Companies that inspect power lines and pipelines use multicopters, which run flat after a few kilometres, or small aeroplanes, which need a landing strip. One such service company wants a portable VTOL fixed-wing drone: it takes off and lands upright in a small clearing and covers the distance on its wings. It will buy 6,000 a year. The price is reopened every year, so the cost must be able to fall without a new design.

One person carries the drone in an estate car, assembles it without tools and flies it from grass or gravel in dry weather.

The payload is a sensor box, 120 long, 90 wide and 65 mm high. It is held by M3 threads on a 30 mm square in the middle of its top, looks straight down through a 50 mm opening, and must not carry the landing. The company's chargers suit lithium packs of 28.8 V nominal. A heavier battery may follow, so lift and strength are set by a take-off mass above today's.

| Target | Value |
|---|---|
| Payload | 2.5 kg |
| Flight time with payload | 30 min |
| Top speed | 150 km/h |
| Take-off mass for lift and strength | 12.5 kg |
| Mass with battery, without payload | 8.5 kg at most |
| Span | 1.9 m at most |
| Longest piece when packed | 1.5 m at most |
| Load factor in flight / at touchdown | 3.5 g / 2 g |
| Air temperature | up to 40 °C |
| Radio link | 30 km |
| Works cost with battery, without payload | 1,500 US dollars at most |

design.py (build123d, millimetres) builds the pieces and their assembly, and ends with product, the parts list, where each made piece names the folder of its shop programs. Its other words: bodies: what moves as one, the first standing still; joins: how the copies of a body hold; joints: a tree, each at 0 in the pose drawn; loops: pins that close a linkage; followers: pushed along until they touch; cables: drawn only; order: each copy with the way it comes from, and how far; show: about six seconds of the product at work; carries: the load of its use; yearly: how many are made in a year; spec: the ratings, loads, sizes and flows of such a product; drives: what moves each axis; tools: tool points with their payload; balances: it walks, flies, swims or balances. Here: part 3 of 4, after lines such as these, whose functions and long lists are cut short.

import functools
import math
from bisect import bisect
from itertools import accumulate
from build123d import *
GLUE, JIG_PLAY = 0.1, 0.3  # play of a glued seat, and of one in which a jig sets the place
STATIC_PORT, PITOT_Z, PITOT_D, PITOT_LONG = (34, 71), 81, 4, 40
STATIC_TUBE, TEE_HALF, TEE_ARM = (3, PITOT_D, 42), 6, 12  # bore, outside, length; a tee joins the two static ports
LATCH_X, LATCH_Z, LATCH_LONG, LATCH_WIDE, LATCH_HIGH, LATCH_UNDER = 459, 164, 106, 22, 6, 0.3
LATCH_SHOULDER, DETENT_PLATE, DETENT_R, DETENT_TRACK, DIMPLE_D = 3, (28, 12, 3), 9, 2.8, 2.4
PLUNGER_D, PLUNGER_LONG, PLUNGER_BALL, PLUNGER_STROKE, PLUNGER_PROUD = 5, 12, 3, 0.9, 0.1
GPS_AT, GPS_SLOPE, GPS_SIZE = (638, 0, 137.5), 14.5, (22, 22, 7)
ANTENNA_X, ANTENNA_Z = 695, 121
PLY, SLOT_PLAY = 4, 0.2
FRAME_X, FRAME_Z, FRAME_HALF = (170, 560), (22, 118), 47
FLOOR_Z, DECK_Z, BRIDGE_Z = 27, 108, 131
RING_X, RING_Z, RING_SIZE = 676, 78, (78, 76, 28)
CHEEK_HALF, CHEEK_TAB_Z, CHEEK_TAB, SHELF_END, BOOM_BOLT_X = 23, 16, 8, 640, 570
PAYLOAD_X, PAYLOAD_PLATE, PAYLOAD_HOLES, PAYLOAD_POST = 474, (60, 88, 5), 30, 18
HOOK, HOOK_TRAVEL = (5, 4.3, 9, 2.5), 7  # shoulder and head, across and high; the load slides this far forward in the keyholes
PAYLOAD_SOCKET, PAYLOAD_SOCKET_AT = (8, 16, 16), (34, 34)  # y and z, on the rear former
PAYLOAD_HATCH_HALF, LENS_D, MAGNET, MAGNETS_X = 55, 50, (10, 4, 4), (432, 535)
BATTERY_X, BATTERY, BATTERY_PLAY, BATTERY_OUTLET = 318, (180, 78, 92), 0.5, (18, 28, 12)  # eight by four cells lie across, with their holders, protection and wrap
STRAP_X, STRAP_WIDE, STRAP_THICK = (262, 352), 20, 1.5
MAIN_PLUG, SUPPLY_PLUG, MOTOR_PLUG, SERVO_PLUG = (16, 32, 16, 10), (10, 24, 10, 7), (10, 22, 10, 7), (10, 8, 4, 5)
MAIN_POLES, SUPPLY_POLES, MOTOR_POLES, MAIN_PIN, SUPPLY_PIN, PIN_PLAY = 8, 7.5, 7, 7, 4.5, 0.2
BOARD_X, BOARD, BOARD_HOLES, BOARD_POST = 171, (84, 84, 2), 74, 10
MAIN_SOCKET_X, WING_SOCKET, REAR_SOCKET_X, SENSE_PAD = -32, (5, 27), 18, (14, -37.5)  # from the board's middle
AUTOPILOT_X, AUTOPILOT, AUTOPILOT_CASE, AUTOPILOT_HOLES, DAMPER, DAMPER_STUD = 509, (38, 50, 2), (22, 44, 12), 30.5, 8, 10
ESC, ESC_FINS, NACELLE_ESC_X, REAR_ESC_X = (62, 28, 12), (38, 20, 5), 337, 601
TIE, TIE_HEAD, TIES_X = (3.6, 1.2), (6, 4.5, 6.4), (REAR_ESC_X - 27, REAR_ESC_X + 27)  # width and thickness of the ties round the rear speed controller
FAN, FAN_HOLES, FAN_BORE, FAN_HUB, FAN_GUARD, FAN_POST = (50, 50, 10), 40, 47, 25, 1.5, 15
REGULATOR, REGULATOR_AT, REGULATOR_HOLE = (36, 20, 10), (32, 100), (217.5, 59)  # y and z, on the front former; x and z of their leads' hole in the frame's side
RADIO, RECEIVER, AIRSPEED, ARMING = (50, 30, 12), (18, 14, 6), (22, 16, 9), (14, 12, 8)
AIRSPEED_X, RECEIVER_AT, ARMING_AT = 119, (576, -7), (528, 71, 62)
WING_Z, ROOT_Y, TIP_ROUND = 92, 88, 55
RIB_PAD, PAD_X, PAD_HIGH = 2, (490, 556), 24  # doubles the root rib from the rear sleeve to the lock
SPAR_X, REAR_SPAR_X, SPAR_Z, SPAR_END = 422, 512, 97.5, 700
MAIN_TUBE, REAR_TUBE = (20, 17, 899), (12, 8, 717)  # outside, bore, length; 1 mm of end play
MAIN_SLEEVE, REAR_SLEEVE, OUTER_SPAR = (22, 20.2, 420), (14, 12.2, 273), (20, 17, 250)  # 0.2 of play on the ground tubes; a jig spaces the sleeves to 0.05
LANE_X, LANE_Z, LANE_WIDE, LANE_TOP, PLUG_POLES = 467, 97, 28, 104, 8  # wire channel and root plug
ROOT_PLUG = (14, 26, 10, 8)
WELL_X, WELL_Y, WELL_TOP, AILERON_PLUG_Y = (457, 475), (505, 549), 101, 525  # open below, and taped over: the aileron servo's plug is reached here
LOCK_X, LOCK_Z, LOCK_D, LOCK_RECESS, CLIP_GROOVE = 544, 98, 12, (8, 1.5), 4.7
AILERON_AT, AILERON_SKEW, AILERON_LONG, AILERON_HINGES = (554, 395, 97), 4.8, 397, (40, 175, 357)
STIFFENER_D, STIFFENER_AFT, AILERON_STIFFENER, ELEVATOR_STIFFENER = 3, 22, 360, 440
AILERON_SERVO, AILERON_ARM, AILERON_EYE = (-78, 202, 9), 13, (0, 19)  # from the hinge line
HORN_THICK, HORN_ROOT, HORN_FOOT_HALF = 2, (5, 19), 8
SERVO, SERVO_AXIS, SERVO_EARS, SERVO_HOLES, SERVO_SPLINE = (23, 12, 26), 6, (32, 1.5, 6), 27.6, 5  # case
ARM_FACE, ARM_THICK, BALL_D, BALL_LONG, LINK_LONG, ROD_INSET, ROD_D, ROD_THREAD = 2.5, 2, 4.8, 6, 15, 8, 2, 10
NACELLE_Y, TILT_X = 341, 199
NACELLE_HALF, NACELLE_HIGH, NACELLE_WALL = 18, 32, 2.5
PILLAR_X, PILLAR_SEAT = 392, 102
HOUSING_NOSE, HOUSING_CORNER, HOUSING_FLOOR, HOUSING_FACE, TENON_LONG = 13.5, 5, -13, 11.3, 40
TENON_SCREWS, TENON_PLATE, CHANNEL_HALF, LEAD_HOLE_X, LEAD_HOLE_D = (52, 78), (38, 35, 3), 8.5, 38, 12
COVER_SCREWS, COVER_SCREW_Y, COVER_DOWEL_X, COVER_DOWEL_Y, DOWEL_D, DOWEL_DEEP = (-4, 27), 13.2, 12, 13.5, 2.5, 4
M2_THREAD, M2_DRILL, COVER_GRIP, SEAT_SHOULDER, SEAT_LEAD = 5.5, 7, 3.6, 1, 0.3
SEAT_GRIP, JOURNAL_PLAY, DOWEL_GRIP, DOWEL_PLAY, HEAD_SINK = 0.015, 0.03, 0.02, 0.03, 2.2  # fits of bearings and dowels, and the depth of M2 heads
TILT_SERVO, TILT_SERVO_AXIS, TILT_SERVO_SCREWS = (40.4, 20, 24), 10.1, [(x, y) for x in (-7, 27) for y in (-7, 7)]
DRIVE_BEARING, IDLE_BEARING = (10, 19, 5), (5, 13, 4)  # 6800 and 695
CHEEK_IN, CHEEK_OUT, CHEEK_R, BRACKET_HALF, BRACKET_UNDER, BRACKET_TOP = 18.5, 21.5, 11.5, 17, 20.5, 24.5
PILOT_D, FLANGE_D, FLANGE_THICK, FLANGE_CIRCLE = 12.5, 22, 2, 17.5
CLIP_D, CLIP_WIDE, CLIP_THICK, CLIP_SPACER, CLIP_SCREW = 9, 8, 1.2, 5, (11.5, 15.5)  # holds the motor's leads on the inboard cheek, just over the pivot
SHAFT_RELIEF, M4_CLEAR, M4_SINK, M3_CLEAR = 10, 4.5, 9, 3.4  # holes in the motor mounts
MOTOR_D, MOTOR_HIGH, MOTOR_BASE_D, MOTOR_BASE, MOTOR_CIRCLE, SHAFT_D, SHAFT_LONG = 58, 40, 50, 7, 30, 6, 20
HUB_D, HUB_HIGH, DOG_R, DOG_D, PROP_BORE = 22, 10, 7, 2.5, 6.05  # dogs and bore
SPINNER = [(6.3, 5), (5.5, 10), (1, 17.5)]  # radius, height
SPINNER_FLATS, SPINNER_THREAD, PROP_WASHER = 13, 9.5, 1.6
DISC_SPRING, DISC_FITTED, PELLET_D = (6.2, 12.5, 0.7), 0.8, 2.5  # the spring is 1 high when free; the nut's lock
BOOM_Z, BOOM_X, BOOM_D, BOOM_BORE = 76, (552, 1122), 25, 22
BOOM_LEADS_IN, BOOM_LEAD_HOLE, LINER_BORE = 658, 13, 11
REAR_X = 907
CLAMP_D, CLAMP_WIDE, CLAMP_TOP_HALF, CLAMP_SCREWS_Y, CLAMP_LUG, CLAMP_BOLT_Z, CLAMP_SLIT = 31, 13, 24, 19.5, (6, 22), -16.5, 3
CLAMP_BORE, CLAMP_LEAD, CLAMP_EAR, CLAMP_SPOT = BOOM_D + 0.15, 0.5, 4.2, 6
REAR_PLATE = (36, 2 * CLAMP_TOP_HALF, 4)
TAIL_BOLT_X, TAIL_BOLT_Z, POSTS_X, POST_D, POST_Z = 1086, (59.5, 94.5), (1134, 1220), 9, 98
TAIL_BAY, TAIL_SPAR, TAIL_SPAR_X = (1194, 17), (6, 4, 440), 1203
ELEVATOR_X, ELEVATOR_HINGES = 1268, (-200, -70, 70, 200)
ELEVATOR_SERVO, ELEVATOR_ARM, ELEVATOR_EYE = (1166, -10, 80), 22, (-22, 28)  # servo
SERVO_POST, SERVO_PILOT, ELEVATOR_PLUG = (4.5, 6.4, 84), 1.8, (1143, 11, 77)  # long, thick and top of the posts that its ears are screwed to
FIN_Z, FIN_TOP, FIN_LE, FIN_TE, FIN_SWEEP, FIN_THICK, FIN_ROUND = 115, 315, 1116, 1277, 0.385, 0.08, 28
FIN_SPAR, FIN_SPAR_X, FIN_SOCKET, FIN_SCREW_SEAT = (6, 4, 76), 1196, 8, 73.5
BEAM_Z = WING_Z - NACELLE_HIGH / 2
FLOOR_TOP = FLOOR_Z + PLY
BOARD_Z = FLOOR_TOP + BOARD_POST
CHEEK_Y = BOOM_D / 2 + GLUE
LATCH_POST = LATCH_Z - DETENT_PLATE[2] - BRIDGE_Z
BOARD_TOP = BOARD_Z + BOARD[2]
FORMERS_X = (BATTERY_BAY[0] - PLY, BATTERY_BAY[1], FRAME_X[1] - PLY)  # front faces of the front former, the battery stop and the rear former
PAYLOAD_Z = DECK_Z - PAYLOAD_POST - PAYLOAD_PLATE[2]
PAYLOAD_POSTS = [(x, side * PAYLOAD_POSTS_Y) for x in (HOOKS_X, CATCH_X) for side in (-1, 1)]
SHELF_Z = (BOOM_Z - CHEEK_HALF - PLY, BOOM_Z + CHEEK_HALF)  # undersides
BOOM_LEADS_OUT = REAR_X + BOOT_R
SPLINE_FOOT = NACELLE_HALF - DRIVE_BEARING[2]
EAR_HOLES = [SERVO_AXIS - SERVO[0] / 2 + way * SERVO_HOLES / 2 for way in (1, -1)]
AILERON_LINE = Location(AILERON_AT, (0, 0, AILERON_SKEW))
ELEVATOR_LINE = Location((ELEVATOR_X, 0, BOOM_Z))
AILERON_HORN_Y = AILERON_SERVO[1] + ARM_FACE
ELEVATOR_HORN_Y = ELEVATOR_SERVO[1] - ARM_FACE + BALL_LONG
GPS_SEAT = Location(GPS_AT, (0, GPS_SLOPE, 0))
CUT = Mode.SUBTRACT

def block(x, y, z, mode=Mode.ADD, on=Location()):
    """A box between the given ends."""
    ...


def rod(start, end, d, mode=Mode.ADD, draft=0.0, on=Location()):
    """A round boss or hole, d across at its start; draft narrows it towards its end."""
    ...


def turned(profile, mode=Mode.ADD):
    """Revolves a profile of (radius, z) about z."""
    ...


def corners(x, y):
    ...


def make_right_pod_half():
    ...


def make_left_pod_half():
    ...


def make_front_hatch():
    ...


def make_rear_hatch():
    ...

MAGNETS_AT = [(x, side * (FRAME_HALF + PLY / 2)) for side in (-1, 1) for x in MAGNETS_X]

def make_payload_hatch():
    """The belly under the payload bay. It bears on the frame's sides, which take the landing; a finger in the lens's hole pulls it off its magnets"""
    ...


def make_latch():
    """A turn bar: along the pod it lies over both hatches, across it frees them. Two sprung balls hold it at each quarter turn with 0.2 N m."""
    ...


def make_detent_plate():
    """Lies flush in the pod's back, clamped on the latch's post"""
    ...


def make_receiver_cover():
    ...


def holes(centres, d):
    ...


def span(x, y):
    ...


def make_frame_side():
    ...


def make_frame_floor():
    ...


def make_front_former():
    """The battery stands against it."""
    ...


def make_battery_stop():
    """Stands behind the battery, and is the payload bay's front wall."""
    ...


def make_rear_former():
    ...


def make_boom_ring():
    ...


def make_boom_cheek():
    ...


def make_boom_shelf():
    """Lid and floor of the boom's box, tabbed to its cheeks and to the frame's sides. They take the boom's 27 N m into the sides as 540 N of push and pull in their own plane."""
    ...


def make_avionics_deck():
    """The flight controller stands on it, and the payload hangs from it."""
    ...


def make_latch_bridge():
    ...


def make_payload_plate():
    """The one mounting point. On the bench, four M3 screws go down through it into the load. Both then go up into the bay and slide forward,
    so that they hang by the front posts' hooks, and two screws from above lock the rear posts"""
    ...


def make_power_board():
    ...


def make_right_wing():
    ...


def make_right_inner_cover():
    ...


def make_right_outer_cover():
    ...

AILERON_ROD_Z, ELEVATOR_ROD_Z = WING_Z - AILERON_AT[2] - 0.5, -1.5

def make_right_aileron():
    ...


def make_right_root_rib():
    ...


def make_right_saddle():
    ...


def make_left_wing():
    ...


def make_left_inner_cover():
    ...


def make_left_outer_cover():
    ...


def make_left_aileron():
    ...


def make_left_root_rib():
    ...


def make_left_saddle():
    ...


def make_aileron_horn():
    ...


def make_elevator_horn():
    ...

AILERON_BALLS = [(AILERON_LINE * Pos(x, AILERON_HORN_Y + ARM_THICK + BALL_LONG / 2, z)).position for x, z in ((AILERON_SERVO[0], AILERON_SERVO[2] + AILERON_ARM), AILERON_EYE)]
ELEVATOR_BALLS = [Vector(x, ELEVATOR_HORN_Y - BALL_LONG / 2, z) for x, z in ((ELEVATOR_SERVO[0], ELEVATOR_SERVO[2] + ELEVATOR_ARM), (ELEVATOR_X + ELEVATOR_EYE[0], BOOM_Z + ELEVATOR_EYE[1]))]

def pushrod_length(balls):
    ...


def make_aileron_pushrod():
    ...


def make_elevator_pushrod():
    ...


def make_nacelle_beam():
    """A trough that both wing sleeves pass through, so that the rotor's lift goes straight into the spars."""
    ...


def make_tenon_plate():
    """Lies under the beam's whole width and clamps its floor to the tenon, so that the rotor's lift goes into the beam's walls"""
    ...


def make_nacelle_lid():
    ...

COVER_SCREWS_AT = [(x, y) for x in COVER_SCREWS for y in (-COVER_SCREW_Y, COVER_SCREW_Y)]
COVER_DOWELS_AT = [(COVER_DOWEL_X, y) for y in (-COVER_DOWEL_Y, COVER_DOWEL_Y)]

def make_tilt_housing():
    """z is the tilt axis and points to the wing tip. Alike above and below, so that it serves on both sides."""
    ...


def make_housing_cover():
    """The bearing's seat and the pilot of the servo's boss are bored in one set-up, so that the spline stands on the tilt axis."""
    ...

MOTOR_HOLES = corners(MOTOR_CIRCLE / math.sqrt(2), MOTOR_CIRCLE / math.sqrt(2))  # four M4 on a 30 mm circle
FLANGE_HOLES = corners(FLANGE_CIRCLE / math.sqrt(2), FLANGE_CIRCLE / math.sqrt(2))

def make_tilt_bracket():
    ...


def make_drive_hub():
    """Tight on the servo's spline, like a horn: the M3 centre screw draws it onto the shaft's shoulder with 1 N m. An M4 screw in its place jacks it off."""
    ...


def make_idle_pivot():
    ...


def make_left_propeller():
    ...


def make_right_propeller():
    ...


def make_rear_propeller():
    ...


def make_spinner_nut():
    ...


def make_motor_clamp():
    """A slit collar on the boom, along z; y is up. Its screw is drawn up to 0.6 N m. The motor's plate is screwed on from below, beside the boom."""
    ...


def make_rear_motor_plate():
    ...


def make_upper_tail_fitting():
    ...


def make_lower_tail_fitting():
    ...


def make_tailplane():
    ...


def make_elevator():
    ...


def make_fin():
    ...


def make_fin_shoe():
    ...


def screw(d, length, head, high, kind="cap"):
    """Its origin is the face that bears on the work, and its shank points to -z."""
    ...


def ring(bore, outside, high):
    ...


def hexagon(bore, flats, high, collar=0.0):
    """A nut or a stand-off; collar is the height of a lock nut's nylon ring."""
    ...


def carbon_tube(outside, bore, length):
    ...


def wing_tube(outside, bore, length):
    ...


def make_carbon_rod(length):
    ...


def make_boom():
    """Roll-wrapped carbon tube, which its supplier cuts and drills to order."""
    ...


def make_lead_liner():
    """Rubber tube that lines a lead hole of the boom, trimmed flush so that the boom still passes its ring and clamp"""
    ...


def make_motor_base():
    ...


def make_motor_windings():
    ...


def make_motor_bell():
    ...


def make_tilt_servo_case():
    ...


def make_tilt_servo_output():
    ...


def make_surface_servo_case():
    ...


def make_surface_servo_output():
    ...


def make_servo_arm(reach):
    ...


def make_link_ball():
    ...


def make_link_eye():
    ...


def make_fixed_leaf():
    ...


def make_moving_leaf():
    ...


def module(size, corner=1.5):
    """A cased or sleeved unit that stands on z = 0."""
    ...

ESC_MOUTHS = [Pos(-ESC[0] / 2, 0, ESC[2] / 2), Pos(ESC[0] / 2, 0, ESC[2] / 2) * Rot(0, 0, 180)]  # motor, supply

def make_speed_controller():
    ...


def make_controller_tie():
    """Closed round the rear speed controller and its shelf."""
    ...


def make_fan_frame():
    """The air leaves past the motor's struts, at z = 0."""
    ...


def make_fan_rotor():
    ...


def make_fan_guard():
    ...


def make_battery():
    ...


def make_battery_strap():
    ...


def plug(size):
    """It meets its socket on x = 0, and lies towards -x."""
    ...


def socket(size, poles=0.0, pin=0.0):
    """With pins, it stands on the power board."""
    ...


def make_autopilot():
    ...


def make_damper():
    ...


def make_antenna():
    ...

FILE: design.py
def make_arming_switch():
    with BuildPart() as switch:
        add(module(ARMING))
        rod((0, 0, ARMING[2]), (0, 0, ARMING[2] + 4), 7)
    return switch.part


def make_thumb_screw():
    """A clip in its groove keeps it in the frame; undone, it pushes the wing off the root plug."""
    with BuildPart() as part:
        turned([(0, -12), (1.5, -12), (2, -11.5), (2, -CLIP_GROOVE - 0.65), (1.6, -CLIP_GROOVE - 0.65), (1.6, -CLIP_GROOVE), (2, -CLIP_GROOVE), (2, 0), (4, 0), (4, 6), (8, 6), (8, 9.5), (0, 9.5)])
        with PolarLocations(8, 24):
            Cylinder(0.5, 20, mode=CUT)
    return part.part


def make_retaining_clip():
    with BuildPart() as clip:
        with BuildSketch():
            Circle(3.5)
            Circle(1.6, mode=CUT)
            Polygon((0, -1.35), (1, -1.35), (4, -2.2), (4, 2.2), (1, 1.35), (0, 1.35), align=None, mode=CUT)
        extrude(amount=0.6)
    return clip.part


def make_latch_screw():
    with BuildPart() as part:
        turned([(0, -8), (1.5, -8), (1.5, 0), (2, 0), (2, LATCH_SHOULDER), (4, LATCH_SHOULDER), (4, 5), (3.5, 5.5), (0, 5.5)])
        with BuildSketch(Plane.XY.offset(5.5)):
            RegularPolygon(1, 6, major_radius=False)
        extrude(amount=-1.8, mode=CUT)
    return part.part


def make_payload_hook():
    shoulder, long, head, high = HOOK
    with BuildPart() as part:
        turned([(0, -6), (1.5, -6), (2, -5.5), (2, 0), (shoulder / 2, 0), (shoulder / 2, long), (head / 2 - 0.3, long), (head / 2, long + 0.3), (head / 2, long + high - 0.5),
                (head / 2 - 0.5, long + high), (0, long + high)])
        with BuildSketch(Plane.XY.offset(long + high)):
            RegularPolygon(1.25, 6, major_radius=False)
        extrude(amount=-2, mode=CUT)
    return part.part


def make_plunger_body():
    r = PLUNGER_BALL / 2
    lip = 0.12 * r
    with BuildPart() as body:
        rod((0, 0, -PLUNGER_LONG), (0, 0, 0), PLUNGER_D)
        chamfer(body.edges().filter_by(GeomType.CIRCLE), 0.08 * PLUNGER_D)
        rod((0, 0, -lip), (0, 0, 0), 2 * math.sqrt(r * r - (r - PLUNGER_STROKE - lip) ** 2) + 0.04, CUT)  # rolled in, keeps the ball
        rod((0, 0, -lip - 0.6 * PLUNGER_LONG), (0, 0, -lip), PLUNGER_BALL + 0.1, CUT)  # room for the spring
        block((-PLUNGER_D, PLUNGER_D), (-0.4, 0.4), (-PLUNGER_LONG, 0.9 - PLUNGER_LONG), CUT)
    return body.part


def make_plunger_ball():
    with BuildPart() as ball:
        with Locations((0, 0, PLUNGER_STROKE - PLUNGER_BALL / 2)):
            Sphere(PLUNGER_BALL / 2)
    return ball.part


def make_disc_spring():
    bore, outside, thick = DISC_SPRING
    with BuildPart() as disc:
        turned([(outside / 2, 0), (outside / 2, thick), (bore / 2, DISC_FITTED), (bore / 2, DISC_FITTED - thick)])
    return disc.part


def make_pellet():
    """Nylon, pressed into the nut until it stands 0.4 in the thread; drawn as the shaft leaves it."""
    with BuildPart() as pellet:
        rod((0, 0, SHAFT_D / 2), (0, 0, SPINNER_FLATS / 2), PELLET_D + 0.09)
    return pellet.part


def make_lead_clip():
    """A P-clip: its legs lie on z = 0, and the leads run along y."""
    r, t, end = CLIP_D / 2, CLIP_THICK, CLIP_SCREW[0] + CLIP_WIDE / 2
    with BuildPart() as clip:
        with BuildSketch(Plane.XZ):
            with Locations((0, r + t)):
                Circle(r + t)
            span((0, end), (0, 2 * t))
            holes([(0, r + t)], CLIP_D)
        extrude(amount=CLIP_WIDE / 2, both=True)
        fillet(clip.edges().filter_by(Axis.Z).group_by(Axis.X)[-1], 3)
        rod((CLIP_SCREW[0], 0, 0), (CLIP_SCREW[0], 0, 2 * t), M3_CLEAR, CUT)
    return clip.part


def make_static_tee():
    with BuildPart() as tee:
        rod((0, -TEE_HALF, 0), (0, TEE_HALF, 0), 5)
        for d, mode in ((STATIC_TUBE[0] - GLUE, Mode.ADD), (1.5, CUT)):
            rod((0, -TEE_ARM, 0), (0, TEE_ARM, 0), d, mode)
            rod((0, 0, 0), (TEE_ARM, 0, 0), d, mode)
    return tee.part


def make_grommet():
    r, wall = LEAD_HOLE_D / 2, NACELLE_HALF + HOUSING_FLOOR
    with BuildPart() as part:
        turned([(r - 1, -wall), (r + 0.04, -wall), (r + 0.04, 0), (r + 1, 0), (r + 1, 1), (r - 0.4, 1), (r - 1, 0)])
    return part.part


def make_dowel():
    with BuildPart() as part:
        turned([(0, 0), (1, 0), (DOWEL_D / 2, 0.25), (DOWEL_D / 2, 7.75), (1, 8), (0, 8)])
    return part.part


# ---------------------------------------------------------------- places

X, Y, Z = Vector(1, 0, 0), Vector(0, 1, 0), Vector(0, 0, 1)


def at(origin, z=Z, x=None):
    return Location(Plane(origin, x_dir=x, z_dir=z))


def pair(place):
    """Port and starboard places of a piece that is alike on both sides of its own xz plane."""
    plane, flip = Plane(place), lambda v: (v.X, -v.Y, v.Z)
    return [at(flip(plane.origin), flip(plane.z_dir), flip(plane.x_dir)), place]


def contact(place, pitch, pole):
    """Where a pole of a plug lies. Every power plug and socket has plus (pole 1) on its own +y, whichever way it is turned."""
    return (place * Pos(0, pole * pitch, 0)).position


def pads(place, pitch):
    """The holes of a socket in the power board: plus, then minus."""
    return [(round(spot.X - BOARD_X, 1), round(spot.Y, 1)) for spot in (contact(place, pitch, pole) for pole in (1, -1))]


def link_places(balls, axis):
    """The two eyes of a pushrod, and the rod between them."""
    way = (balls[1] - balls[0]).normalized()
    return at(balls[0], axis, way), at(balls[1], axis, -way), at((balls[0] + balls[1]) / 2, way, axis)


HERE = Location()
FLIP = Rot(180, 0, 0)
NACELLES = pair(Pos(0, NACELLE_Y, 0))
PIVOTS = pair(Pos(TILT_X, NACELLE_Y, WING_Z))
BRACKETS = [PIVOTS[0] * Rot(0, 0, 180), PIVOTS[1]]  # the clip's cheek is inboard
CLIPS = [bracket * at((0, -CHEEK_OUT - CLIP_SPACER, CLIP_SCREW[1]), -Y, X) for bracket in BRACKETS]
TILT_AXES = pair(at((TILT_X, NACELLE_Y, WING_Z), Y, X))
CLAMP = at((REAR_X, 0, BOOM_Z), X, Y)
MOTOR_PLATE = Pos(REAR_X, 0, BOOM_Z + CLAMP_D / 2)
MOTORS = [*(pivot * Pos(0, 0, BRACKET_TOP) for pivot in PIVOTS), MOTOR_PLATE * Pos(0, 0, REAR_PLATE[2])]
MOTOR_BASES = [motor * Rot(0, 0, turn) for motor, turn in zip(MOTORS, (90, -90, 0))]  # the boots point inboard, and aft
HUBS = [motor * Pos(0, 0, MOTOR_HIGH) for motor in MOTORS]
NUT_SEATS = [hub * Pos(0, 0, HUB_HIGH + PROP_WASHER + DISC_FITTED) for hub in HUBS]
HINGE_WAY = Plane(AILERON_LINE).y_dir
HINGES = [*(pair(AILERON_LINE * Pos(0, y, 0))[side] for side in (0, 1) for y in AILERON_HINGES), *(ELEVATOR_LINE * Pos(0, y, 0) for y in ELEVATOR_HINGES)]
SERVOS = [*pair(AILERON_LINE * at(AILERON_SERVO, Y, -X)), at(ELEVATOR_SERVO, -Y, -X)]
ARMS = [*pair(AILERON_LINE * at(AILERON_SERVO, Y, Z)), at(ELEVATOR_SERVO, -Y, Z)]
AILERON_LINKS, ELEVATOR_LINKS = link_places(AILERON_BALLS, HINGE_WAY), link_places(ELEVATOR_BALLS, Y)
ARM_EYES = [*pair(AILERON_LINKS[0]), ELEVATOR_LINKS[0]]  # z points away from the arm
HORN_EYES = [*pair(AILERON_LINKS[1]), ELEVATOR_LINKS[1] * FLIP]  # z points away from the horn
AILERON_HORNS = [pair(AILERON_LINE)[0] * at((0, -AILERON_HORN_Y, 0), -Y, X), AILERON_LINE * at((0, AILERON_HORN_Y + HORN_THICK, 0), -Y, X)]
BOARD_POSTS = [Pos(BOARD_X + x, y, FLOOR_TOP) for x, y in corners(BOARD_HOLES, BOARD_HOLES)]
PLATE_POSTS = [Pos(x, y, DECK_Z - PAYLOAD_POST) for x, y in PAYLOAD_POSTS]
DAMPERS = [Pos(AUTOPILOT_X + x, y, DECK_Z + PLY) for x, y in corners(AUTOPILOT_HOLES, AUTOPILOT_HOLES)]
MAIN_PLUG_AT = at((BOARD_X + MAIN_SOCKET_X, 0, BOARD_TOP + MAIN_PLUG[0]), X, -Z)

FEEDS = [*pair(at((BOARD_X + WING_SOCKET[0], WING_SOCKET[1], BOARD_TOP + SUPPLY_PLUG[0]), Y, -Z)), at((BOARD_X + REAR_SOCKET_X, 0, BOARD_TOP + SUPPLY_PLUG[0]), X, -Z)]
BATTERY_PADS, ESC_PADS = pads(MAIN_PLUG_AT, MAIN_POLES), [pads(place, SUPPLY_POLES) for place in FEEDS]
ROOT_PLUGS = pair(at((LANE_X, ROOT_Y, LANE_Z), Z, -Y))
WING_LOCKS = pair(at((LOCK_X, FRAME_HALF, LOCK_Z), -Y, -Z))
RADIO_X, ESC_TOP = SHELF_END - RADIO[0] / 2, BEAM_Z + NACELLE_WALL + ESC[2]
ESCS = [place * FLIP for place in (*pair(Pos(NACELLE_ESC_X, NACELLE_Y, ESC_TOP)), Pos(REAR_ESC_X, 0, SHELF_Z[0]) * Rot(0, 0, 180))]
FAN_AT = at((REAR_ESC_X, 0, SHELF_Z[0] - FAN_POST), -Z, X)  # blows up onto the rear speed controller
FAN_POSTS = [FAN_AT * Pos(x, y, 0) for x, y in corners(FAN_HOLES, FAN_HOLES)]
SERVO_PLUGS = [*pair(at((LANE_X, AILERON_PLUG_Y, WELL_TOP - SERVO_PLUG[2] / 2), Z, -Y)), at(ELEVATOR_PLUG, Z, -X), *pair(Pos(NACELLE_ESC_X, NACELLE_Y, ESC_TOP + SERVO_PLUG[2] / 2))]  # surfaces, then tilts
PLUNGERS = [Pos(LATCH_X + x, 0, LATCH_Z + PLUNGER_PROUD) for x in (-DETENT_R, DETENT_R)]
BALL_IN = PLUNGER_PROUD + PLUNGER_STROKE - LATCH_UNDER - DIMPLE_D / 2 + PLUNGER_BALL * (1 / math.sqrt(2) - 0.5)  # how far a ball is pressed in as it sits in a dimple
CHEEK_FACE = CHEEK_Y + PLY

if __name__ == "__main__":
    link_ball, link_eye, fixed_leaf, moving_leaf = make_link_ball(), make_link_eye(), make_fixed_leaf(), make_moving_leaf()
    frame_side, boom_cheek, boom_shelf, strap = make_frame_side(), make_boom_cheek(), make_boom_shelf(), make_battery_strap()
    beam, lid, housing, cover, bracket = make_nacelle_beam(), make_nacelle_lid(), make_tilt_housing(), make_housing_cover(), make_tilt_bracket()
    drive_hub, idle_pivot, spinner, aileron_horn, aileron_rod = make_drive_hub(), make_idle_pivot(), make_spinner_nut(), make_aileron_horn(), make_aileron_pushrod()
    motor_base, windings, bell, esc = make_motor_base(), make_motor_windings(), make_motor_bell(), make_speed_controller()
    tilt_case, tilt_output, servo_case, servo_output = make_tilt_servo_case(), make_tilt_servo_output(), make_surface_servo_case(), make_surface_servo_output()
    aileron_arm, damper, thumb_screw, dowel, large_washer = make_servo_arm(AILERON_ARM), make_damper(), make_thumb_screw(), make_dowel(), ring(3.2, 9, 0.8)
    root_plug, root_socket, supply_plug, motor_plug, servo_plug, servo_socket = plug(ROOT_PLUG), socket(ROOT_PLUG), plug(SUPPLY_PLUG), plug(MOTOR_PLUG), plug(SERVO_PLUG), socket(SERVO_PLUG)
    tenon_plate, magnet, m3x10 = make_tenon_plate(), module(MAGNET, 0.3), screw(3, 10, 5.7, 1.65, "button")
    m2x5, m2x6, m2x8, m2x10 = screw(2, 5, 4, 1.6, "pan"), screw(2, 6, 3.8, 2), screw(2, 8, 3.8, 2), screw(2, 10, 3.8, 2)
    m3x5, m3x8, m3x12, m3x16, m4x10 = *(screw(3, long, 5.7, 1.65, "button") for long in (5, 8, 12, 16)), screw(4, 10, 7.6, 2.2, "button")
    m3x8_cap, m4x10_flat, m3x30, tapping = screw(3, 8, 5.5, 3), screw(4, 10, 8.96, 2.48, "countersunk"), screw(3, 30, 5.5, 3), screw(2.9, 13, 5.5, 2.4, "pan")
    m2_nut, m3_nut, m4_washer, m3_insert, m4_insert = hexagon(2, 4, 1.6), hexagon(3, 5.5, 2.4, 1.6), ring(4.3, 9, 0.8), ring(3, 4, -6), ring(4, 5, -8)

    assembly = Compound(children=[
        HERE * make_left_pod_half(),  # Left pod half-1
        HERE * make_right_pod_half(),  # Right pod half-1
        HERE * make_front_hatch(),  # Front hatch-1
        HERE * make_rear_hatch(),  # Rear hatch-1
        HERE * make_payload_hatch(),  # Payload hatch-1
        *[at((x, y, FRAME_Z[0]), -Z, X) * magnet for x, y in MAGNETS_AT],  # Hatch magnet
        *[Pos(x, y, FRAME_Z[0]) * magnet for x, y in MAGNETS_AT],  # Frame magnet
        Pos(LATCH_X, 0, LATCH_Z) * make_latch(),  # Latch-1
        Pos(LATCH_X, 0, LATCH_Z - DETENT_PLATE[2]) * make_detent_plate(),  # Detent plate-1
        *[place * make_plunger_body() for place in PLUNGERS],  # Latch plunger
        *[place * Pos(0, 0, -BALL_IN) * make_plunger_ball() for place in PLUNGERS],  # Latch ball
        Pos(LATCH_X, 0, LATCH_Z) * make_latch_screw(),  # Latch screw-1
        Pos(LATCH_X, 0, BRIDGE_Z) * hexagon(3, 5.5, LATCH_POST),  # Latch post-1
        at((LATCH_X, 0, BRIDGE_Z), -Z) * large_washer,  # Latch post washer-1
        at((LATCH_X, 0, BRIDGE_Z - 0.8), -Z) * m3x8,  # Latch post screw-1
        GPS_SEAT * make_receiver_cover(),  # Receiver cover-1
        GPS_SEAT * Pos(0, 0, -GPS_SIZE[2]) * module(GPS_SIZE),  # Satellite receiver-1
        Pos(ANTENNA_X, 0, ANTENNA_Z) * make_antenna(),  # Antenna-1
        at((0, 0, PITOT_Z), X) * ring(2, PITOT_D, PITOT_LONG),  # Pitot tube-1
        *[place * ring(*STATIC_TUBE) for place in pair(at((STATIC_PORT[0], TEE_HALF, STATIC_PORT[1]), Y))],  # Static tube
        Pos(STATIC_PORT[0], 0, STATIC_PORT[1]) * make_static_tee(),  # Static tee-1
        *[at((0, y, 0), -Y, X) * frame_side for y in (-FRAME_HALF, FRAME_HALF + PLY)],  # Frame side
        Pos(0, 0, FLOOR_Z) * make_frame_floor(),  # Frame floor-1
        at((FORMERS_X[0], 0, 0), X, Y) * make_front_former(),  # Front former-1
        at((FORMERS_X[1], 0, 0), X, Y) * make_battery_stop(),  # Battery stop-1
        at((FORMERS_X[2], 0, 0), X, Y) * make_rear_former(),  # Rear former-1
        at((RING_X, 0, 0), X, Y) * make_boom_ring(),  # Boom ring-1
        *[at((0, y, 0), -Y, X) * boom_cheek for y in (-CHEEK_Y, CHEEK_FACE)],  # Boom cheek
        *[Pos(0, 0, z) * boom_shelf for z in SHELF_Z],  # Boom shelf
        Pos(0, 0, DECK_Z) * make_avionics_deck(),  # Avionics deck-1
        Pos(0, 0, BRIDGE_Z) * make_latch_bridge(),  # Latch bridge-1
        Pos(PAYLOAD_X, 0, PAYLOAD_Z) * make_payload_plate(),  # Payload plate-1
        *[post * hexagon(4, 7, PAYLOAD_POST) for post in PLATE_POSTS],  # Payload post
        *[post * Pos(0, 0, PAYLOAD_POST) * make_payload_hook() for post in PLATE_POSTS[:2]],  # Payload hook
        *[post * Pos(0, 0, PAYLOAD_POST + PLY) * m4x10 for post in PLATE_POSTS[2:]],  # Payload post screw
        *[post * at((0, 0, -PAYLOAD_PLATE[2]), -Z) * m4x10_flat for post in PLATE_POSTS],  # Payload plate screw
        Pos(FORMERS_X[2] - PAYLOAD_SOCKET[0] / 2, *PAYLOAD_SOCKET_AT) * module(PAYLOAD_SOCKET, 1),  # Payload socket-1
        Pos(BOARD_X, 0, BOARD_Z) * make_power_board(),  # Power board-1
        *[place * socket(SUPPLY_PLUG, SUPPLY_POLES, SUPPLY_PIN) for place in FEEDS],  # Supply socket
        *[place * supply_plug for place in (*(esc_at * ESC_MOUTHS[1] for esc_at in ESCS), *FEEDS)],  # Supply plug
        *[post * hexagon(3, 5.5, BOARD_POST) for post in BOARD_POSTS],  # Board post
        *[post * Pos(0, 0, BOARD_POST + BOARD[2]) * m3x5 for post in BOARD_POSTS],  # Board screw
        *[post * at((0, 0, -PLY), -Z) * m3x8 for post in BOARD_POSTS],  # Board post screw
        Pos(AUTOPILOT_X, 0, DECK_Z + PLY + DAMPER) * make_autopilot(),  # Flight controller-1
        *[place * damper for place in DAMPERS],  # Damper
        *[place * Pos(0, 0, DAMPER + AUTOPILOT[2]) * m3x5 for place in DAMPERS],  # Damper screw
        *[place * at((0, 0, -PLY), -Z) * m3_nut for place in DAMPERS],  # Damper nut
        at(ARMING_AT, Y, X) * make_arming_switch(),  # Arming switch-1
        at((FORMERS_X[0], -REGULATOR_AT[0], REGULATOR_AT[1]), -X, Z) * module(REGULATOR),  # Avionics regulator-1
        at((FORMERS_X[0], *REGULATOR_AT), -X, Z) * module(REGULATOR),  # Servo regulator-1
        Pos(RADIO_X, 0, SHELF_Z[1] + PLY) * module(RADIO),  # Data radio-1
        Pos(*RECEIVER_AT, SHELF_Z[1] + PLY) * module(RECEIVER),  # Control receiver-1
        at((AIRSPEED_X, 0, FLOOR_TOP), Z, Y) * module(AIRSPEED),  # Airspeed sensor-1
        Pos(BATTERY_X, 0, FLOOR_TOP) * make_battery(),  # Battery-1
        *[Pos(x, 0, FLOOR_Z) * strap for x in STRAP_X],  # Battery strap
        MAIN_PLUG_AT * plug(MAIN_PLUG),  # Battery plug-1
        MAIN_PLUG_AT * socket(MAIN_PLUG, MAIN_POLES, MAIN_PIN),  # Battery socket-1
        at((SPAR_X, -ROOT_Y, SPAR_Z), Y) * carbon_tube(*MAIN_SLEEVE[:2], 2 * ROOT_Y),  # Main pod sleeve-1
        at((REAR_SPAR_X, RIB_PAD - ROOT_Y, SPAR_Z), Y) * carbon_tube(*REAR_SLEEVE[:2], 2 * (ROOT_Y - RIB_PAD)),  # Rear pod sleeve-1
        at((SPAR_X, -MAIN_TUBE[2] / 2, SPAR_Z), Y) * wing_tube(*MAIN_TUBE),  # Main wing tube-1
        at((REAR_SPAR_X, -REAR_TUBE[2] / 2, SPAR_Z), Y) * wing_tube(*REAR_TUBE),  # Rear wing tube-1
        *[place * root_socket for place in ROOT_PLUGS],  # Root socket
        *[place * ring(4.3, 9, 0.5) for place in WING_LOCKS],  # Wing lock washer
        *[place * Pos(0, 0, 0.5) * thumb_screw for place in WING_LOCKS],  # Wing lock screw
        *[place * Pos(0, 0, -CLIP_GROOVE - 0.1) * make_retaining_clip() for place in WING_LOCKS],  # Wing lock clip

        HERE * make_left_wing(),  # Left wing-1
        HERE * make_right_wing(),  # Right wing-1
        HERE * make_left_inner_cover(),  # Left inner cover-1
        HERE * make_right_inner_cover(),  # Right inner cover-1
        HERE * make_left_outer_cover(),  # Left outer cover-1
        HERE * make_right_outer_cover(),  # Right outer cover-1
        HERE * make_left_root_rib(),  # Left root rib-1
        HERE * make_right_root_rib(),  # Right root rib-1
        HERE * make_left_saddle(),  # Left saddle-1
        HERE * make_right_saddle(),  # Right saddle-1
        HERE * make_left_aileron(),  # Left aileron-1
        HERE * make_right_aileron(),  # Right aileron-1
        *[place * m4_insert for place in pair(at((LOCK_X, FRAME_HALF + PLY + LOCK_RECESS[1], LOCK_Z), -Y))],  # Wing lock insert
        *[place * root_plug for place in ROOT_PLUGS],  # Root plug
        *[place * carbon_tube(*MAIN_SLEEVE) for place in pair(at((SPAR_X, ROOT_Y, SPAR_Z), Y))],  # Main sleeve
        *[place * carbon_tube(*REAR_SLEEVE) for place in pair(at((REAR_SPAR_X, ROOT_Y - RIB_PAD, SPAR_Z), Y))],  # Rear sleeve
        *[place * carbon_tube(*OUTER_SPAR) for place in pair(at((SPAR_X, SPAR_END, SPAR_Z), -Y))],  # Outer spar
        *[place * make_carbon_rod(AILERON_STIFFENER) for place in pair(AILERON_LINE * at((STIFFENER_AFT, AILERON_LONG / 2, AILERON_ROD_Z), Y))],  # Aileron stiffener
        *[place * aileron_horn for place in AILERON_HORNS],  # Aileron horn
        *[place * aileron_rod for place in pair(AILERON_LINKS[2])],  # Aileron pushrod
        *[place * aileron_arm for place in ARMS[:2]],  # Aileron servo arm

        *[place * beam for place in NACELLES],  # Nacelle beam
        *[place * lid for place in NACELLES],  # Nacelle lid
        *[place * at((PILLAR_X, 0, PILLAR_SEAT), -Z) * tapping for place in NACELLES],  # Saddle screw
        *[place * Pos(TENON_SCREWS[0], 0, NACELLE_HIGH / 2) * m3x8 for place in PIVOTS],  # Lid screw
        *[place * Pos(0, 0, -NACELLE_HIGH / 2 - TENON_PLATE[2]) * tenon_plate for place in PIVOTS],  # Tenon plate
        *[place * at((x, 0, -NACELLE_HIGH / 2 - TENON_PLATE[2]), -Z) * m3x10 for place in PIVOTS for x in TENON_SCREWS],  # Tenon screw
        *[axis * housing for axis in TILT_AXES],  # Tilt housing
        *[axis * at((LEAD_HOLE_X, 0, -NACELLE_HALF), -Z) * make_grommet() for axis in TILT_AXES],  # Lead grommet
        *[axis * Pos(0, 0, HOUSING_FACE) * cover for axis in TILT_AXES],  # Housing cover
        *[axis * Pos(x, y, HOUSING_FACE + COVER_GRIP) * m2x8 for axis in TILT_AXES for x, y in COVER_SCREWS_AT],  # Cover screw
        *[axis * Pos(x, y, HOUSING_FACE - DOWEL_DEEP) * dowel for axis in TILT_AXES for x, y in COVER_DOWELS_AT],  # Cover dowel
        *[axis * tilt_case for axis in TILT_AXES],  # Tilt servo
        *[axis * tilt_output for axis in TILT_AXES],  # Tilt servo output
        *[axis * at((x, y, HEAD_SINK - NACELLE_HALF), -Z) * m2x6 for axis in TILT_AXES for x, y in TILT_SERVO_SCREWS],  # Tilt servo screw
        *[axis * Pos(0, 0, SPLINE_FOOT) * ring(13.4, *DRIVE_BEARING[1:]) for axis in TILT_AXES],  # Drive bearing outer ring
        *[axis * Pos(0, 0, SPLINE_FOOT) * ring(DRIVE_BEARING[0], 12.9, DRIVE_BEARING[2]) for axis in TILT_AXES],  # Drive bearing inner ring
        *[axis * Pos(0, 0, -NACELLE_HALF) * ring(8.1, *IDLE_BEARING[1:]) for axis in TILT_AXES],  # Idle bearing outer ring
        *[axis * Pos(0, 0, -NACELLE_HALF) * ring(IDLE_BEARING[0], 7.6, IDLE_BEARING[2]) for axis in TILT_AXES],  # Idle bearing inner ring
        *[place * bracket for place in BRACKETS],  # Tilt bracket
        *[place * make_lead_clip() for place in CLIPS],  # Lead clip
        *[place * Pos(CLIP_SCREW[0], 0, -CLIP_SPACER) * ring(3.2, 6, CLIP_SPACER) for place in CLIPS],  # Clip spacer
        *[place * Pos(CLIP_SCREW[0], 0, 2 * CLIP_THICK) * m3x10 for place in CLIPS],  # Clip screw
        *[axis * drive_hub for axis in TILT_AXES],  # Drive hub
        *[axis * FLIP * idle_pivot for axis in TILT_AXES],  # Idle pivot
        *[axis * Pos(x, y, CHEEK_OUT + FLANGE_THICK) * m2x5 for axis in TILT_AXES for x, y in FLANGE_HOLES],  # Hub screw
        *[axis * FLIP * Pos(x, y, CHEEK_OUT + FLANGE_THICK) * m2x5 for axis in TILT_AXES for x, y in FLANGE_HOLES],  # Pivot screw
        *[axis * Pos(0, 0, CHEEK_OUT + FLANGE_THICK) * m3x12 for axis in TILT_AXES],  # Spline screw

        *[place * motor_base for place in MOTOR_BASES],  # Motor base
        *[place * windings for place in MOTORS],  # Motor windings
        *[place * bell for place in MOTORS],  # Motor bell
        *[place * at((x, y, -REAR_PLATE[2]), -Z) * m4x10_flat for place in MOTORS for x, y in MOTOR_HOLES],  # Motor screw
        HUBS[0] * make_left_propeller(),  # Left propeller-1
        HUBS[1] * make_right_propeller(),  # Right propeller-1
        HUBS[2] * make_rear_propeller(),  # Rear propeller-1
        *[hub * Pos(0, 0, HUB_HIGH) * ring(6.4, 12, PROP_WASHER) for hub in HUBS],  # Propeller washer
        *[hub * Pos(0, 0, HUB_HIGH + PROP_WASHER) * make_disc_spring() for hub in HUBS],  # Propeller spring
        *[place * spinner for place in NUT_SEATS],  # Spinner nut
        *[place * at((0, 0, SPINNER[0][1] / 2), Y) * make_pellet() for place in NUT_SEATS],  # Locking pellet
        *[place * esc for place in ESCS],  # Speed controller
        *[place * ESC_MOUTHS[0] * motor_plug for place in ESCS],  # Motor plug
        *[Pos(x, 0, SHELF_Z[0] - ESC[2]) * make_controller_tie() for x in TIES_X],  # Controller tie
        FAN_AT * make_fan_frame(),  # Fan frame-1
        FAN_AT * make_fan_rotor(),  # Fan rotor-1
        FAN_AT * Pos(0, 0, FAN[2]) * make_fan_guard(),  # Fan guard-1
        *[post * FLIP * hexagon(3, 5.5, FAN_POST) for post in FAN_POSTS],  # Fan post
        *[post * FLIP * Pos(0, 0, FAN_POST + PLY) * m3x8 for post in FAN_POSTS],  # Fan post screw
        *[post * Pos(0, 0, FAN[2] + FAN_GUARD) * m3x16 for post in FAN_POSTS],  # Fan screw

        Pos(0, 0, BOOM_Z) * make_boom(),  # Boom-1
        *[at((x, 0, BOOM_Z), way, X) * make_lead_liner() for x, way in ((BOOM_LEADS_IN, -Z), (BOOM_LEADS_OUT, Z))],  # Lead liner
        at((BOOM_BOLT_X, CHEEK_FACE + 0.8, BOOM_Z), Y) * screw(4, 45, 7, 4),  # Boom bolt-1
        *[place * m4_washer for place in pair(at((BOOM_BOLT_X, CHEEK_FACE, BOOM_Z), Y))],  # Boom washer
        at((BOOM_BOLT_X, -CHEEK_FACE - 0.8, BOOM_Z), -Y) * hexagon(4, 7, 3.2, 1.8),  # Boom nut-1
        CLAMP * make_motor_clamp(),  # Motor clamp-1
        CLAMP * at((CLAMP_LUG[0], CLAMP_BOLT_Z, 0), X) * screw(3, 12, 5.5, 3),  # Clamp screw-1
        MOTOR_PLATE * m3x5,  # Locating screw-1
        MOTOR_PLATE * make_rear_motor_plate(),  # Rear motor plate-1
        *[MOTOR_PLATE * at((0, y, -CLAMP_EAR), -Z) * m3x8_cap for y in (-CLAMP_SCREWS_Y, CLAMP_SCREWS_Y)],  # Motor plate screw
        HERE * make_upper_tail_fitting(),  # Upper tail fitting-1
        HERE * make_lower_tail_fitting(),  # Lower tail fitting-1
        Pos(TAIL_BOLT_X, 0, TAIL_BOLT_Z[1]) * screw(3, 40, 5.5, 3),  # Tail bolt-1
        at((TAIL_BOLT_X, 0, TAIL_BOLT_Z[0]), -Z) * m3_nut,  # Tail nut-1
        HERE * make_tailplane(),  # Tailplane-1
        at((TAIL_SPAR_X, -TAIL_SPAR[2] / 2, BOOM_Z - 2), Y) * carbon_tube(*TAIL_SPAR),  # Tail spar-1
        HERE * make_elevator(),  # Elevator-1
        ELEVATOR_LINE * at((STIFFENER_AFT, 0, ELEVATOR_ROD_Z), Y) * make_carbon_rod(ELEVATOR_STIFFENER),  # Elevator stiffener-1
        ELEVATOR_LINE * at((0, ELEVATOR_HORN_Y + HORN_THICK, 0), -Y, X) * make_elevator_horn(),  # Elevator horn-1
        ELEVATOR_LINKS[2] * make_elevator_pushrod(),  # Elevator pushrod-1
        ARMS[2] * make_servo_arm(ELEVATOR_ARM),  # Elevator servo arm-1
        HERE * make_fin(),  # Fin-1
        HERE * make_fin_shoe(),  # Fin shoe-1
        Pos(FIN_SPAR_X, 0, FIN_Z - FIN_SOCKET) * carbon_tube(*FIN_SPAR),  # Fin spar-1
        *[at((x, 0, POST_Z), -Z) * m3_insert for x in POSTS_X],  # Fin insert
        *[at((x, 0, FIN_SCREW_SEAT), -Z) * m3x30 for x in POSTS_X],  # Fin screw

        *[place * fixed_leaf for place in HINGES],  # Fixed hinge leaf
        *[place * moving_leaf for place in HINGES],  # Moving hinge leaf
        *[place * servo_case for place in SERVOS],  # Surface servo
        *[place * servo_output for place in ARMS],  # Surface servo output
        *[SERVOS[2] * Pos(x, 0, -SERVO_EARS[2]) * screw(2.2, 6.5, 4.2, 1.8, "pan") for x in EAR_HOLES],  # Elevator servo screw
        *[place * servo_plug for place in SERVO_PLUGS],  # Servo plug
        *[place * servo_socket for place in SERVO_PLUGS],  # Servo socket
        *[place * Pos(0, 0, ARM_FACE + ARM_THICK) * m2x5 for place in ARMS],  # Arm screw
        *[place * link_ball for place in ARM_EYES],  # Arm ball
        *[place * link_eye for place in ARM_EYES],  # Arm link
        *[place * at((LINK_LONG, 0, 0), X, Z) * m2_nut for place in ARM_EYES],  # Arm link nut
        *[place * Pos(0, 0, BALL_LONG / 2) * m2x8 for place in ARM_EYES],  # Arm ball screw
        *[place * link_ball for place in HORN_EYES],  # Horn ball
        *[place * link_eye for place in HORN_EYES],  # Horn link
        *[place * at((LINK_LONG, 0, 0), X, Z) * m2_nut for place in HORN_EYES],  # Horn link nut
        *[place * Pos(0, 0, BALL_LONG / 2) * m2x10 for place in HORN_EYES],  # Horn ball screw
        *[place * at((0, 0, -BALL_LONG / 2 - HORN_THICK), -Z) * m2_nut for place in HORN_EYES],  # Horn nut
    ])


# ---------------------------------------------------------------- the product

SIDES = [(1, "Left", -1), (2, "Right", 1)]  # copy, name, sign of y
GREY, BLACK, CARBON = "#b4b5b7 plastic", "#343436 plastic", "#333335 plastic"
POWDER, BRIGHT, STEEL = "#4c4a45 paint", "aluminium", "blackened steel"


def each(name, n, count):
    """The n-th lot of count copies."""
    return [f"{name}-{(n - 1) * count + k + 1}" for k in range(count)]


def made(names, material, finish, **more):
    return {name: {"folder": name.lower().replace(" ", "_"), "material": material, "finish": finish, **more} for name in names}


def handed(*names):
    return [f"{side} {name}" for name in names for _, side, _ in SIDES]


def bought(what, material, finish, grams, **more):
    return {"bought": what, "material": material, "finish": finish, "grams": grams, **more}


def standard(what, *names, **more):
    return {name: {"bought": what, **more} for name in names}


def thread(male, d, start, end):
    return {"male": male, "d": d, "pitch": {2: 0.4, 3: 0.5, 4: 0.7, 5: 0.8, 6: 1}[d], "from": list(start), "to": list(end)}


def tube(outside, bore, length, more=""):
    return bought(f"carbon fibre tube {outside} x {bore}, {length} long{more}", "carbon fibre", CARBON, round(0.00155 * math.pi / 4 * (outside ** 2 - bore ** 2) * length, 1))


def standoff(d, length, grams):
    return bought(f"hexagon standoff M{d} x {length}, female-female, brass", "brass", "brass", grams,
                  threads=[thread(False, d, (0, 0, end), (0, 0, length / 2)) for end in (0, length)])


MOTOR = "brushless outrunner motor 5020, 380 KV, 8S, 85 A, shaft 6"
TILT_UNIT = "low-profile digital servo 40 x 20 x 24, steel gears 300:1, magnetic sensor, 8 V, 4 N m"  # the kind without ears, screwed by its base
SURFACE_UNIT = "digital servo 23 x 12 x 26, metal gears, 8 V, 0.6 N m"
FAN_UNIT = "axial fan 50 x 50 x 10, 5 V 1 W, 18 m3/h, with PWM lead"
HINGE_UNIT, LINK_UNIT = "pinned nylon model hinge 16 x 26", "ball link M2, ball 4.8"
PLUNGER_UNIT, YELLOW = "ball plunger M5 x 12, slot, steel, 6 to 12 N", "#e0b020 plastic"

pieces = {
    **made([*handed("pod half", "wing", "inner cover", "outer cover", "aileron"), "Front hatch", "Rear hatch", "Payload hatch", "Tailplane", "Elevator", "Fin"], "foam", GREY),  # EPO beads, 50 g/l
    **made([*handed("root rib", "saddle", "propeller"), "Rear propeller", "Nacelle beam", "Nacelle lid", "Upper tail fitting", "Lower tail fitting", "Fin shoe"], "PA6-GF30", BLACK),
    **made(["Aileron horn", "Elevator horn"], "PA6-GF30", BLACK),
    **made(["Latch"], "ASA", "#f2b050 plastic"),
    **made(["Receiver cover"], "ASA", BLACK),
    **made(["Frame side", "Frame floor", "Front former", "Battery stop", "Rear former", "Boom ring", "Boom cheek", "Boom shelf", "Avionics deck", "Latch bridge"], "plywood", "plywood"),
    **made(["Tilt housing"], "aluminium A380", POWDER),
    **made(["Housing cover"], "aluminium 6061-T6", POWDER),
    **made(["Motor clamp"], "aluminium A380", "#303032 paint"),
    **made(["Tilt bracket", "Payload plate"], "aluminium 6061-T6", "#747472 anodised"),
    **made(["Rear motor plate", "Spinner nut", "Tenon plate", "Detent plate"], "aluminium 6061-T6", "#303032 anodised"),
    **made(["Drive hub", "Idle pivot"], "stainless steel 303", "stainless steel"),
    **made(["Aileron pushrod", "Elevator pushrod"], "stainless steel 304", "stainless steel"),
    **made(["Power board"], "FR4", "green"),

    "Motor base": bought(MOTOR, "aluminium", BLACK, 55, threads=[thread(False, 4, (x, y, 0), (x, y, MOTOR_BASE)) for x, y in MOTOR_HOLES]),
    "Motor windings": bought(MOTOR, "copper", "copper", 175),
    "Motor bell": bought(MOTOR, "steel", "#2c2c2e paint", 130, threads=[thread(True, 6, (0, 0, MOTOR_HIGH + SHAFT_LONG), (0, 0, MOTOR_HIGH + HUB_HIGH))]),
    "Tilt servo": bought(TILT_UNIT, "aluminium", BLACK, 58, threads=[thread(False, 2, (x, y, HOUSING_FLOOR), (x, y, HOUSING_FLOOR + 5)) for x, y in TILT_SERVO_SCREWS]),
    "Tilt servo output": bought(TILT_UNIT, "steel", "steel", 3, threads=[thread(False, 3, (0, 0, SPLINE_FOOT + 4), (0, 0, SPLINE_FOOT - 2.5))]),

    "Surface servo": bought(SURFACE_UNIT, "aluminium", "#77787a paint", 21),
    "Surface servo output": bought(SURFACE_UNIT, "steel", "steel", 0.8, threads=[thread(False, 2, (0, 0, 3.5), (0, 0, -1.5))]),
    **{f"{surface} servo arm": bought(f"aluminium servo arm 25T, {reach} mm, tapped M2", "aluminium", BLACK, 1, threads=[thread(False, 2, (reach, 0, ARM_FACE), (reach, 0, ARM_FACE + ARM_THICK))])
       for surface, reach in (("Aileron", AILERON_ARM), ("Elevator", ELEVATOR_ARM))},
    **{f"{end} ball": bought(LINK_UNIT, "brass", "steel", 0.4) for end in ("Arm", "Horn")},
    **{f"{end} link": bought(LINK_UNIT, "nylon", BLACK, 0.3, threads=[thread(False, 2, (LINK_LONG, 0, 0), (ROD_INSET - 1.5, 0, 0))]) for end in ("Arm", "Horn")},
    **{f"{leaf} hinge leaf": bought(HINGE_UNIT, "nylon", GREY, 0.4) for leaf in ("Fixed", "Moving")},

    "Battery": bought("lithium-ion battery pack 8S4P 21700, 28.8 V, 20 Ah, 240 A and 300 A for 10 s, with fuse, protection, balance lead and thermistor", "lithium cells", "#23406e plastic", 2400),
    "Battery strap": bought("hook-and-loop battery strap 20 x 400", "webbing", "black fabric", 9, flexible=True),
    "Battery plug": bought("anti-spark battery plug, 2 poles, 180 A and 300 A for 10 s", "nylon", YELLOW, 16),
    "Battery socket": bought("upright battery socket for a board, 2 poles, 180 A and 300 A for 10 s", "nylon", YELLOW, 16),
    "Supply plug": bought("supply plug, 2 poles 90 A and 2 signal pins", "nylon", YELLOW, 5),
    "Supply socket": bought("upright supply socket for a board, 2 poles 90 A", "nylon", YELLOW, 5),
    "Motor plug": bought("motor plug, 3 poles 90 A", "nylon", YELLOW, 6),  # its contacts pass the grommet or the boom singly, and then click into the shell
    "Servo plug": bought("keyed servo plug, 3 poles 5 A, with a catch", "nylon", BLACK, 0.4),
    "Servo socket": bought("keyed servo socket, 3 poles 5 A", "nylon", BLACK, 0.4),
    "Root plug": bought("wing plug, 2 poles 90 A and 7 signal pins", "nylon", YELLOW, 8),
    "Root socket": bought("wing socket, 2 poles 90 A and 7 signal pins", "nylon", YELLOW, 8),
    "Payload socket": bought("payload socket, 2 poles 5 A and 2 signal pins", "nylon", YELLOW, 3),
    "Speed controller": bought("brushless speed controller 100 A, 8S, with brake, and sockets for supply and motor", "aluminium", "#8c1f1f paint", 60),
    "Controller tie": bought("cable tie 3.6 x 140, heat-stabilised nylon, 180 N", "nylon", BLACK, 0.6, flexible=True),
    "Fan frame": bought(FAN_UNIT, "PBT-GF30", BLACK, 14), "Fan rotor": bought(FAN_UNIT, "PBT-GF30", BLACK, 9.6),
    "Fan guard": bought("finger guard for a 50 mm fan", "nylon", BLACK, 2.5),
    "Flight controller": bought("VTOL flight controller 5 V, 13 outputs, inertial sensor and barometer, holes 30.5", "ABS", "#1d4f91 plastic", 40),
    "Avionics regulator": bought("step-down regulator 5 V 5 A, input to 50 V", "FR4", BLACK, 18),
    "Servo regulator": bought("step-down regulator 8 V 12 A, input to 50 V", "FR4", BLACK, 25),
    "Data radio": bought("data radio 5 V, 1 W, 30 km", "aluminium", BRIGHT, 35),
    "Control receiver": bought("radio control receiver 5 V, ceramic antenna", "FR4", BLACK, 3),
    "Satellite receiver": bought("satellite receiver with compass, 5 V", "ceramic", "#c9b79c plastic", 12),
    "Airspeed sensor": bought("differential pressure airspeed sensor 5 V", "FR4", BLACK, 5),
    "Arming switch": bought("arming push button with lamp, 5 V", "ABS", GREY, 3),
    "Antenna": bought("stub antenna for the data radio", "ABS", BLACK, 5),
    "Pitot tube": bought(f"pitot tube {PITOT_D} x {PITOT_LONG}", "aluminium", BRIGHT, 1),
    "Static tube": bought("aluminium tube {1} x {0}, {2} long".format(*STATIC_TUBE), "aluminium", BRIGHT, 0.6),
    "Static tee": bought("hose tee for 3 mm bore", "nylon", "white plastic", 0.3),
    "Damper": bought("rubber damper mount 7 x 8 M3, 10 mm stud and tapped hole", "rubber", "black rubber", 1,
                     threads=[thread(True, 3, (0, 0, 0), (0, 0, -DAMPER_STUD)), thread(False, 3, (0, 0, DAMPER), (0, 0, DAMPER - 4))]),

    "Boom": tube(BOOM_D, BOOM_BORE, BOOM_X[1] - BOOM_X[0]),
    "Main wing tube": tube(*MAIN_TUBE, ", ground to h9"), "Rear wing tube": tube(*REAR_TUBE, ", ground to h9"), "Outer spar": tube(*OUTER_SPAR),
    "Main sleeve": tube(*MAIN_SLEEVE), "Rear sleeve": tube(*REAR_SLEEVE), "Tail spar": tube(*TAIL_SPAR), "Fin spar": tube(*FIN_SPAR),
    "Main pod sleeve": tube(*MAIN_SLEEVE[:2], 2 * ROOT_Y), "Rear pod sleeve": tube(*REAR_SLEEVE[:2], 2 * (ROOT_Y - RIB_PAD)),
    "Aileron stiffener": bought(f"carbon fibre rod {STIFFENER_D} x {AILERON_STIFFENER}", "carbon fibre", CARBON, 4),
    "Elevator stiffener": bought(f"carbon fibre rod {STIFFENER_D} x {ELEVATOR_STIFFENER}", "carbon fibre", CARBON, 5),

    "Latch post": standoff(3, LATCH_POST, 5.2), "Board post": standoff(3, BOARD_POST, 1.8), "Payload post": standoff(4, PAYLOAD_POST, 4.9), "Fan post": standoff(3, FAN_POST, 2.7),
    "Payload hook": bought("low-head shoulder screw {} x {}, M4, head {}".format(*HOOK), "stainless steel", STEEL, 2.4, threads=[thread(True, 4, (0, 0, 0), (0, 0, -6))]),
    "Latch screw": bought("low-head shoulder screw 4 x 3, M3", "stainless steel", STEEL, 1.4, threads=[thread(True, 3, (0, 0, 0), (0, 0, -8))]),
    "Latch plunger": bought(PLUNGER_UNIT, "mild steel", STEEL, 1.4, threads=[thread(True, PLUNGER_D, (0, 0, -PLUNGER_LONG), (0, 0, 0))]),
    "Latch ball": bought(PLUNGER_UNIT, "hardened steel", "hardened steel", 0.11),
    **{f"{place} magnet": bought("neodymium block magnet {} x {} x {}".format(*MAGNET), "neodymium", "nickel", 1.2) for place in ("Hatch", "Frame")},
    "Wing lock screw": bought("captive knurled thumb screw M4 x 12, with collar and groove, head 16 x 9.5", "steel", "steel", 8.5, threads=[thread(True, 4, (0, 0, -CLIP_GROOVE - 0.7), (0, 0, -12))]),
    "Propeller spring": bought("disc spring DIN 2093 A, 12.5 x 6.2 x 0.7, 660 N", "spring steel 51CrV4", STEEL, 0.51),
    "Locking pellet": bought("nylon thread-locking pellet 2.6 x 4", "nylon", BLACK, 0.02),
    "Lead clip": bought(f"nylon P-clip {CLIP_D} mm, {CLIP_WIDE} wide, M3, black", "nylon", BLACK, 0.5, flexible=True),
    "Clip spacer": bought(f"aluminium round spacer M3 x {CLIP_SPACER}, plain, outside 6", "aluminium", BLACK, 0.3),
    # Screws in tapped metal, and the plain M2 nuts, go on with threadlocker
    **standard("BEARING 6800", "Drive bearing outer ring", "Drive bearing inner ring"),
    **standard("BEARING 695", "Idle bearing outer ring", "Idle bearing inner ring"),
    **standard("ISO7045 M2x5", "Hub screw", "Pivot screw", "Arm screw"),
    **standard("ISO4762 M2x6", "Tilt servo screw"),
    **standard("ISO4762 M2x8", "Cover screw", "Arm ball screw"),
    **standard("ISO4762 M2x10", "Horn ball screw"),
    **standard("ISO7380 M3x5", "Board screw", "Damper screw", "Locating screw"),
    **standard("ISO7380 M3x8", "Latch post screw", "Board post screw", "Fan post screw", "Lid screw", finish=STEEL),
    **standard("ISO7380 M3x10", "Tenon screw", "Clip screw", finish=STEEL),
    **standard("ISO7380 M3x12", "Spline screw", finish=STEEL),
    **standard("ISO7380 M3x16", "Fan screw", finish=STEEL),
    **standard("ISO4762 M3x8", "Motor plate screw", finish=STEEL),
    **standard("ISO4762 M3x12", "Clamp screw", finish=STEEL),
    **standard("ISO4762 M3x30", "Fin screw", finish=STEEL),
    **standard("ISO4762 M3x40", "Tail bolt", finish=STEEL),
    **standard("ISO7380 M4x10", "Payload post screw"),
    **standard("ISO10642 M4x10", "Motor screw", "Payload plate screw"),
    **standard("ISO4762 M4x45", "Boom bolt"),
    **standard("TAPPING 2.2x6.5", "Elevator servo screw"),
    **standard("TAPPING 2.9x13", "Saddle screw"),
    **standard("ISO4032 M2", "Horn nut", "Arm link nut", "Horn link nut"),
    **standard("ISO10511 M3", "Damper nut", "Tail nut", finish=STEEL),
    **standard("ISO10511 M4", "Boom nut"),
    "Latch post washer": bought("large washer ISO7093 M3, 9 x 0.8", "steel", "zinc steel", 0.35),
    "Lead grommet": bought(f"push-in rubber sleeve grommet for a {LEAD_HOLE_D} mm hole, bore {LEAD_HOLE_D - 2}", "rubber", "black rubber", 0.6),
    "Lead liner": bought(f"rubber tube {BOOM_LEAD_HOLE} x {LINER_BORE}, cut to length", "rubber", "black rubber", 0.1),
    **standard("ISO7089 M4", "Boom washer"),
    **standard("DIN137 M4", "Wing lock washer"),
    **standard("ISO7089 M6", "Propeller washer", finish=STEEL),
    **standard("DIN6799 3.2", "Wing lock clip"),
    **standard("ISO2338 2.5x8", "Cover dowel"),
    **standard("INSERT M3x6", "Fin insert"),
    **standard("INSERT M4x8", "Wing lock insert"),
}
for surface, balls in (("Aileron", AILERON_BALLS), ("Elevator", ELEVATOR_BALLS)):
    end = pushrod_length(balls) / 2
    pieces[f"{surface} pushrod"]["threads"] = [thread(True, 2, (0, 0, way * end), (0, 0, way * (end - ROD_THREAD))) for way in (-1, 1)]

bodies = {"airframe": [], "latch": ["Latch-1"]}
joints = [{"name": "latch", "type": "hinge", "on": "airframe", "moves": "latch", "at": [LATCH_X, 0, LATCH_Z], "axis": [0, 0, 1], "holds_by": ["Latch ball-1", "Latch-1"]}]
loops, drives, joins, followers = [], [], [], []

for n, place in enumerate(PLUNGERS, 1):
    name = f"latch ball {n}"
    bodies[name] = [f"Latch ball-{n}"]
    joints.append({"name": name, "type": "slide", "on": "airframe", "moves": name, "at": list(place.position), "axis": [0, 0, 1], "range": [BALL_IN - PLUNGER_STROKE, BALL_IN]})
    followers.append({"joint": name, "between": [f"Latch ball-{n}", "Latch-1"], "toward": 1})


def hinge(name, on, place, axis, **more):
    joints.append({"name": name, "type": "hinge", "on": on, "moves": name, "at": list(place), "axis": list(axis), **more})


def join(how, first, *others):
    joins.extend([first, other, how] for other in others)
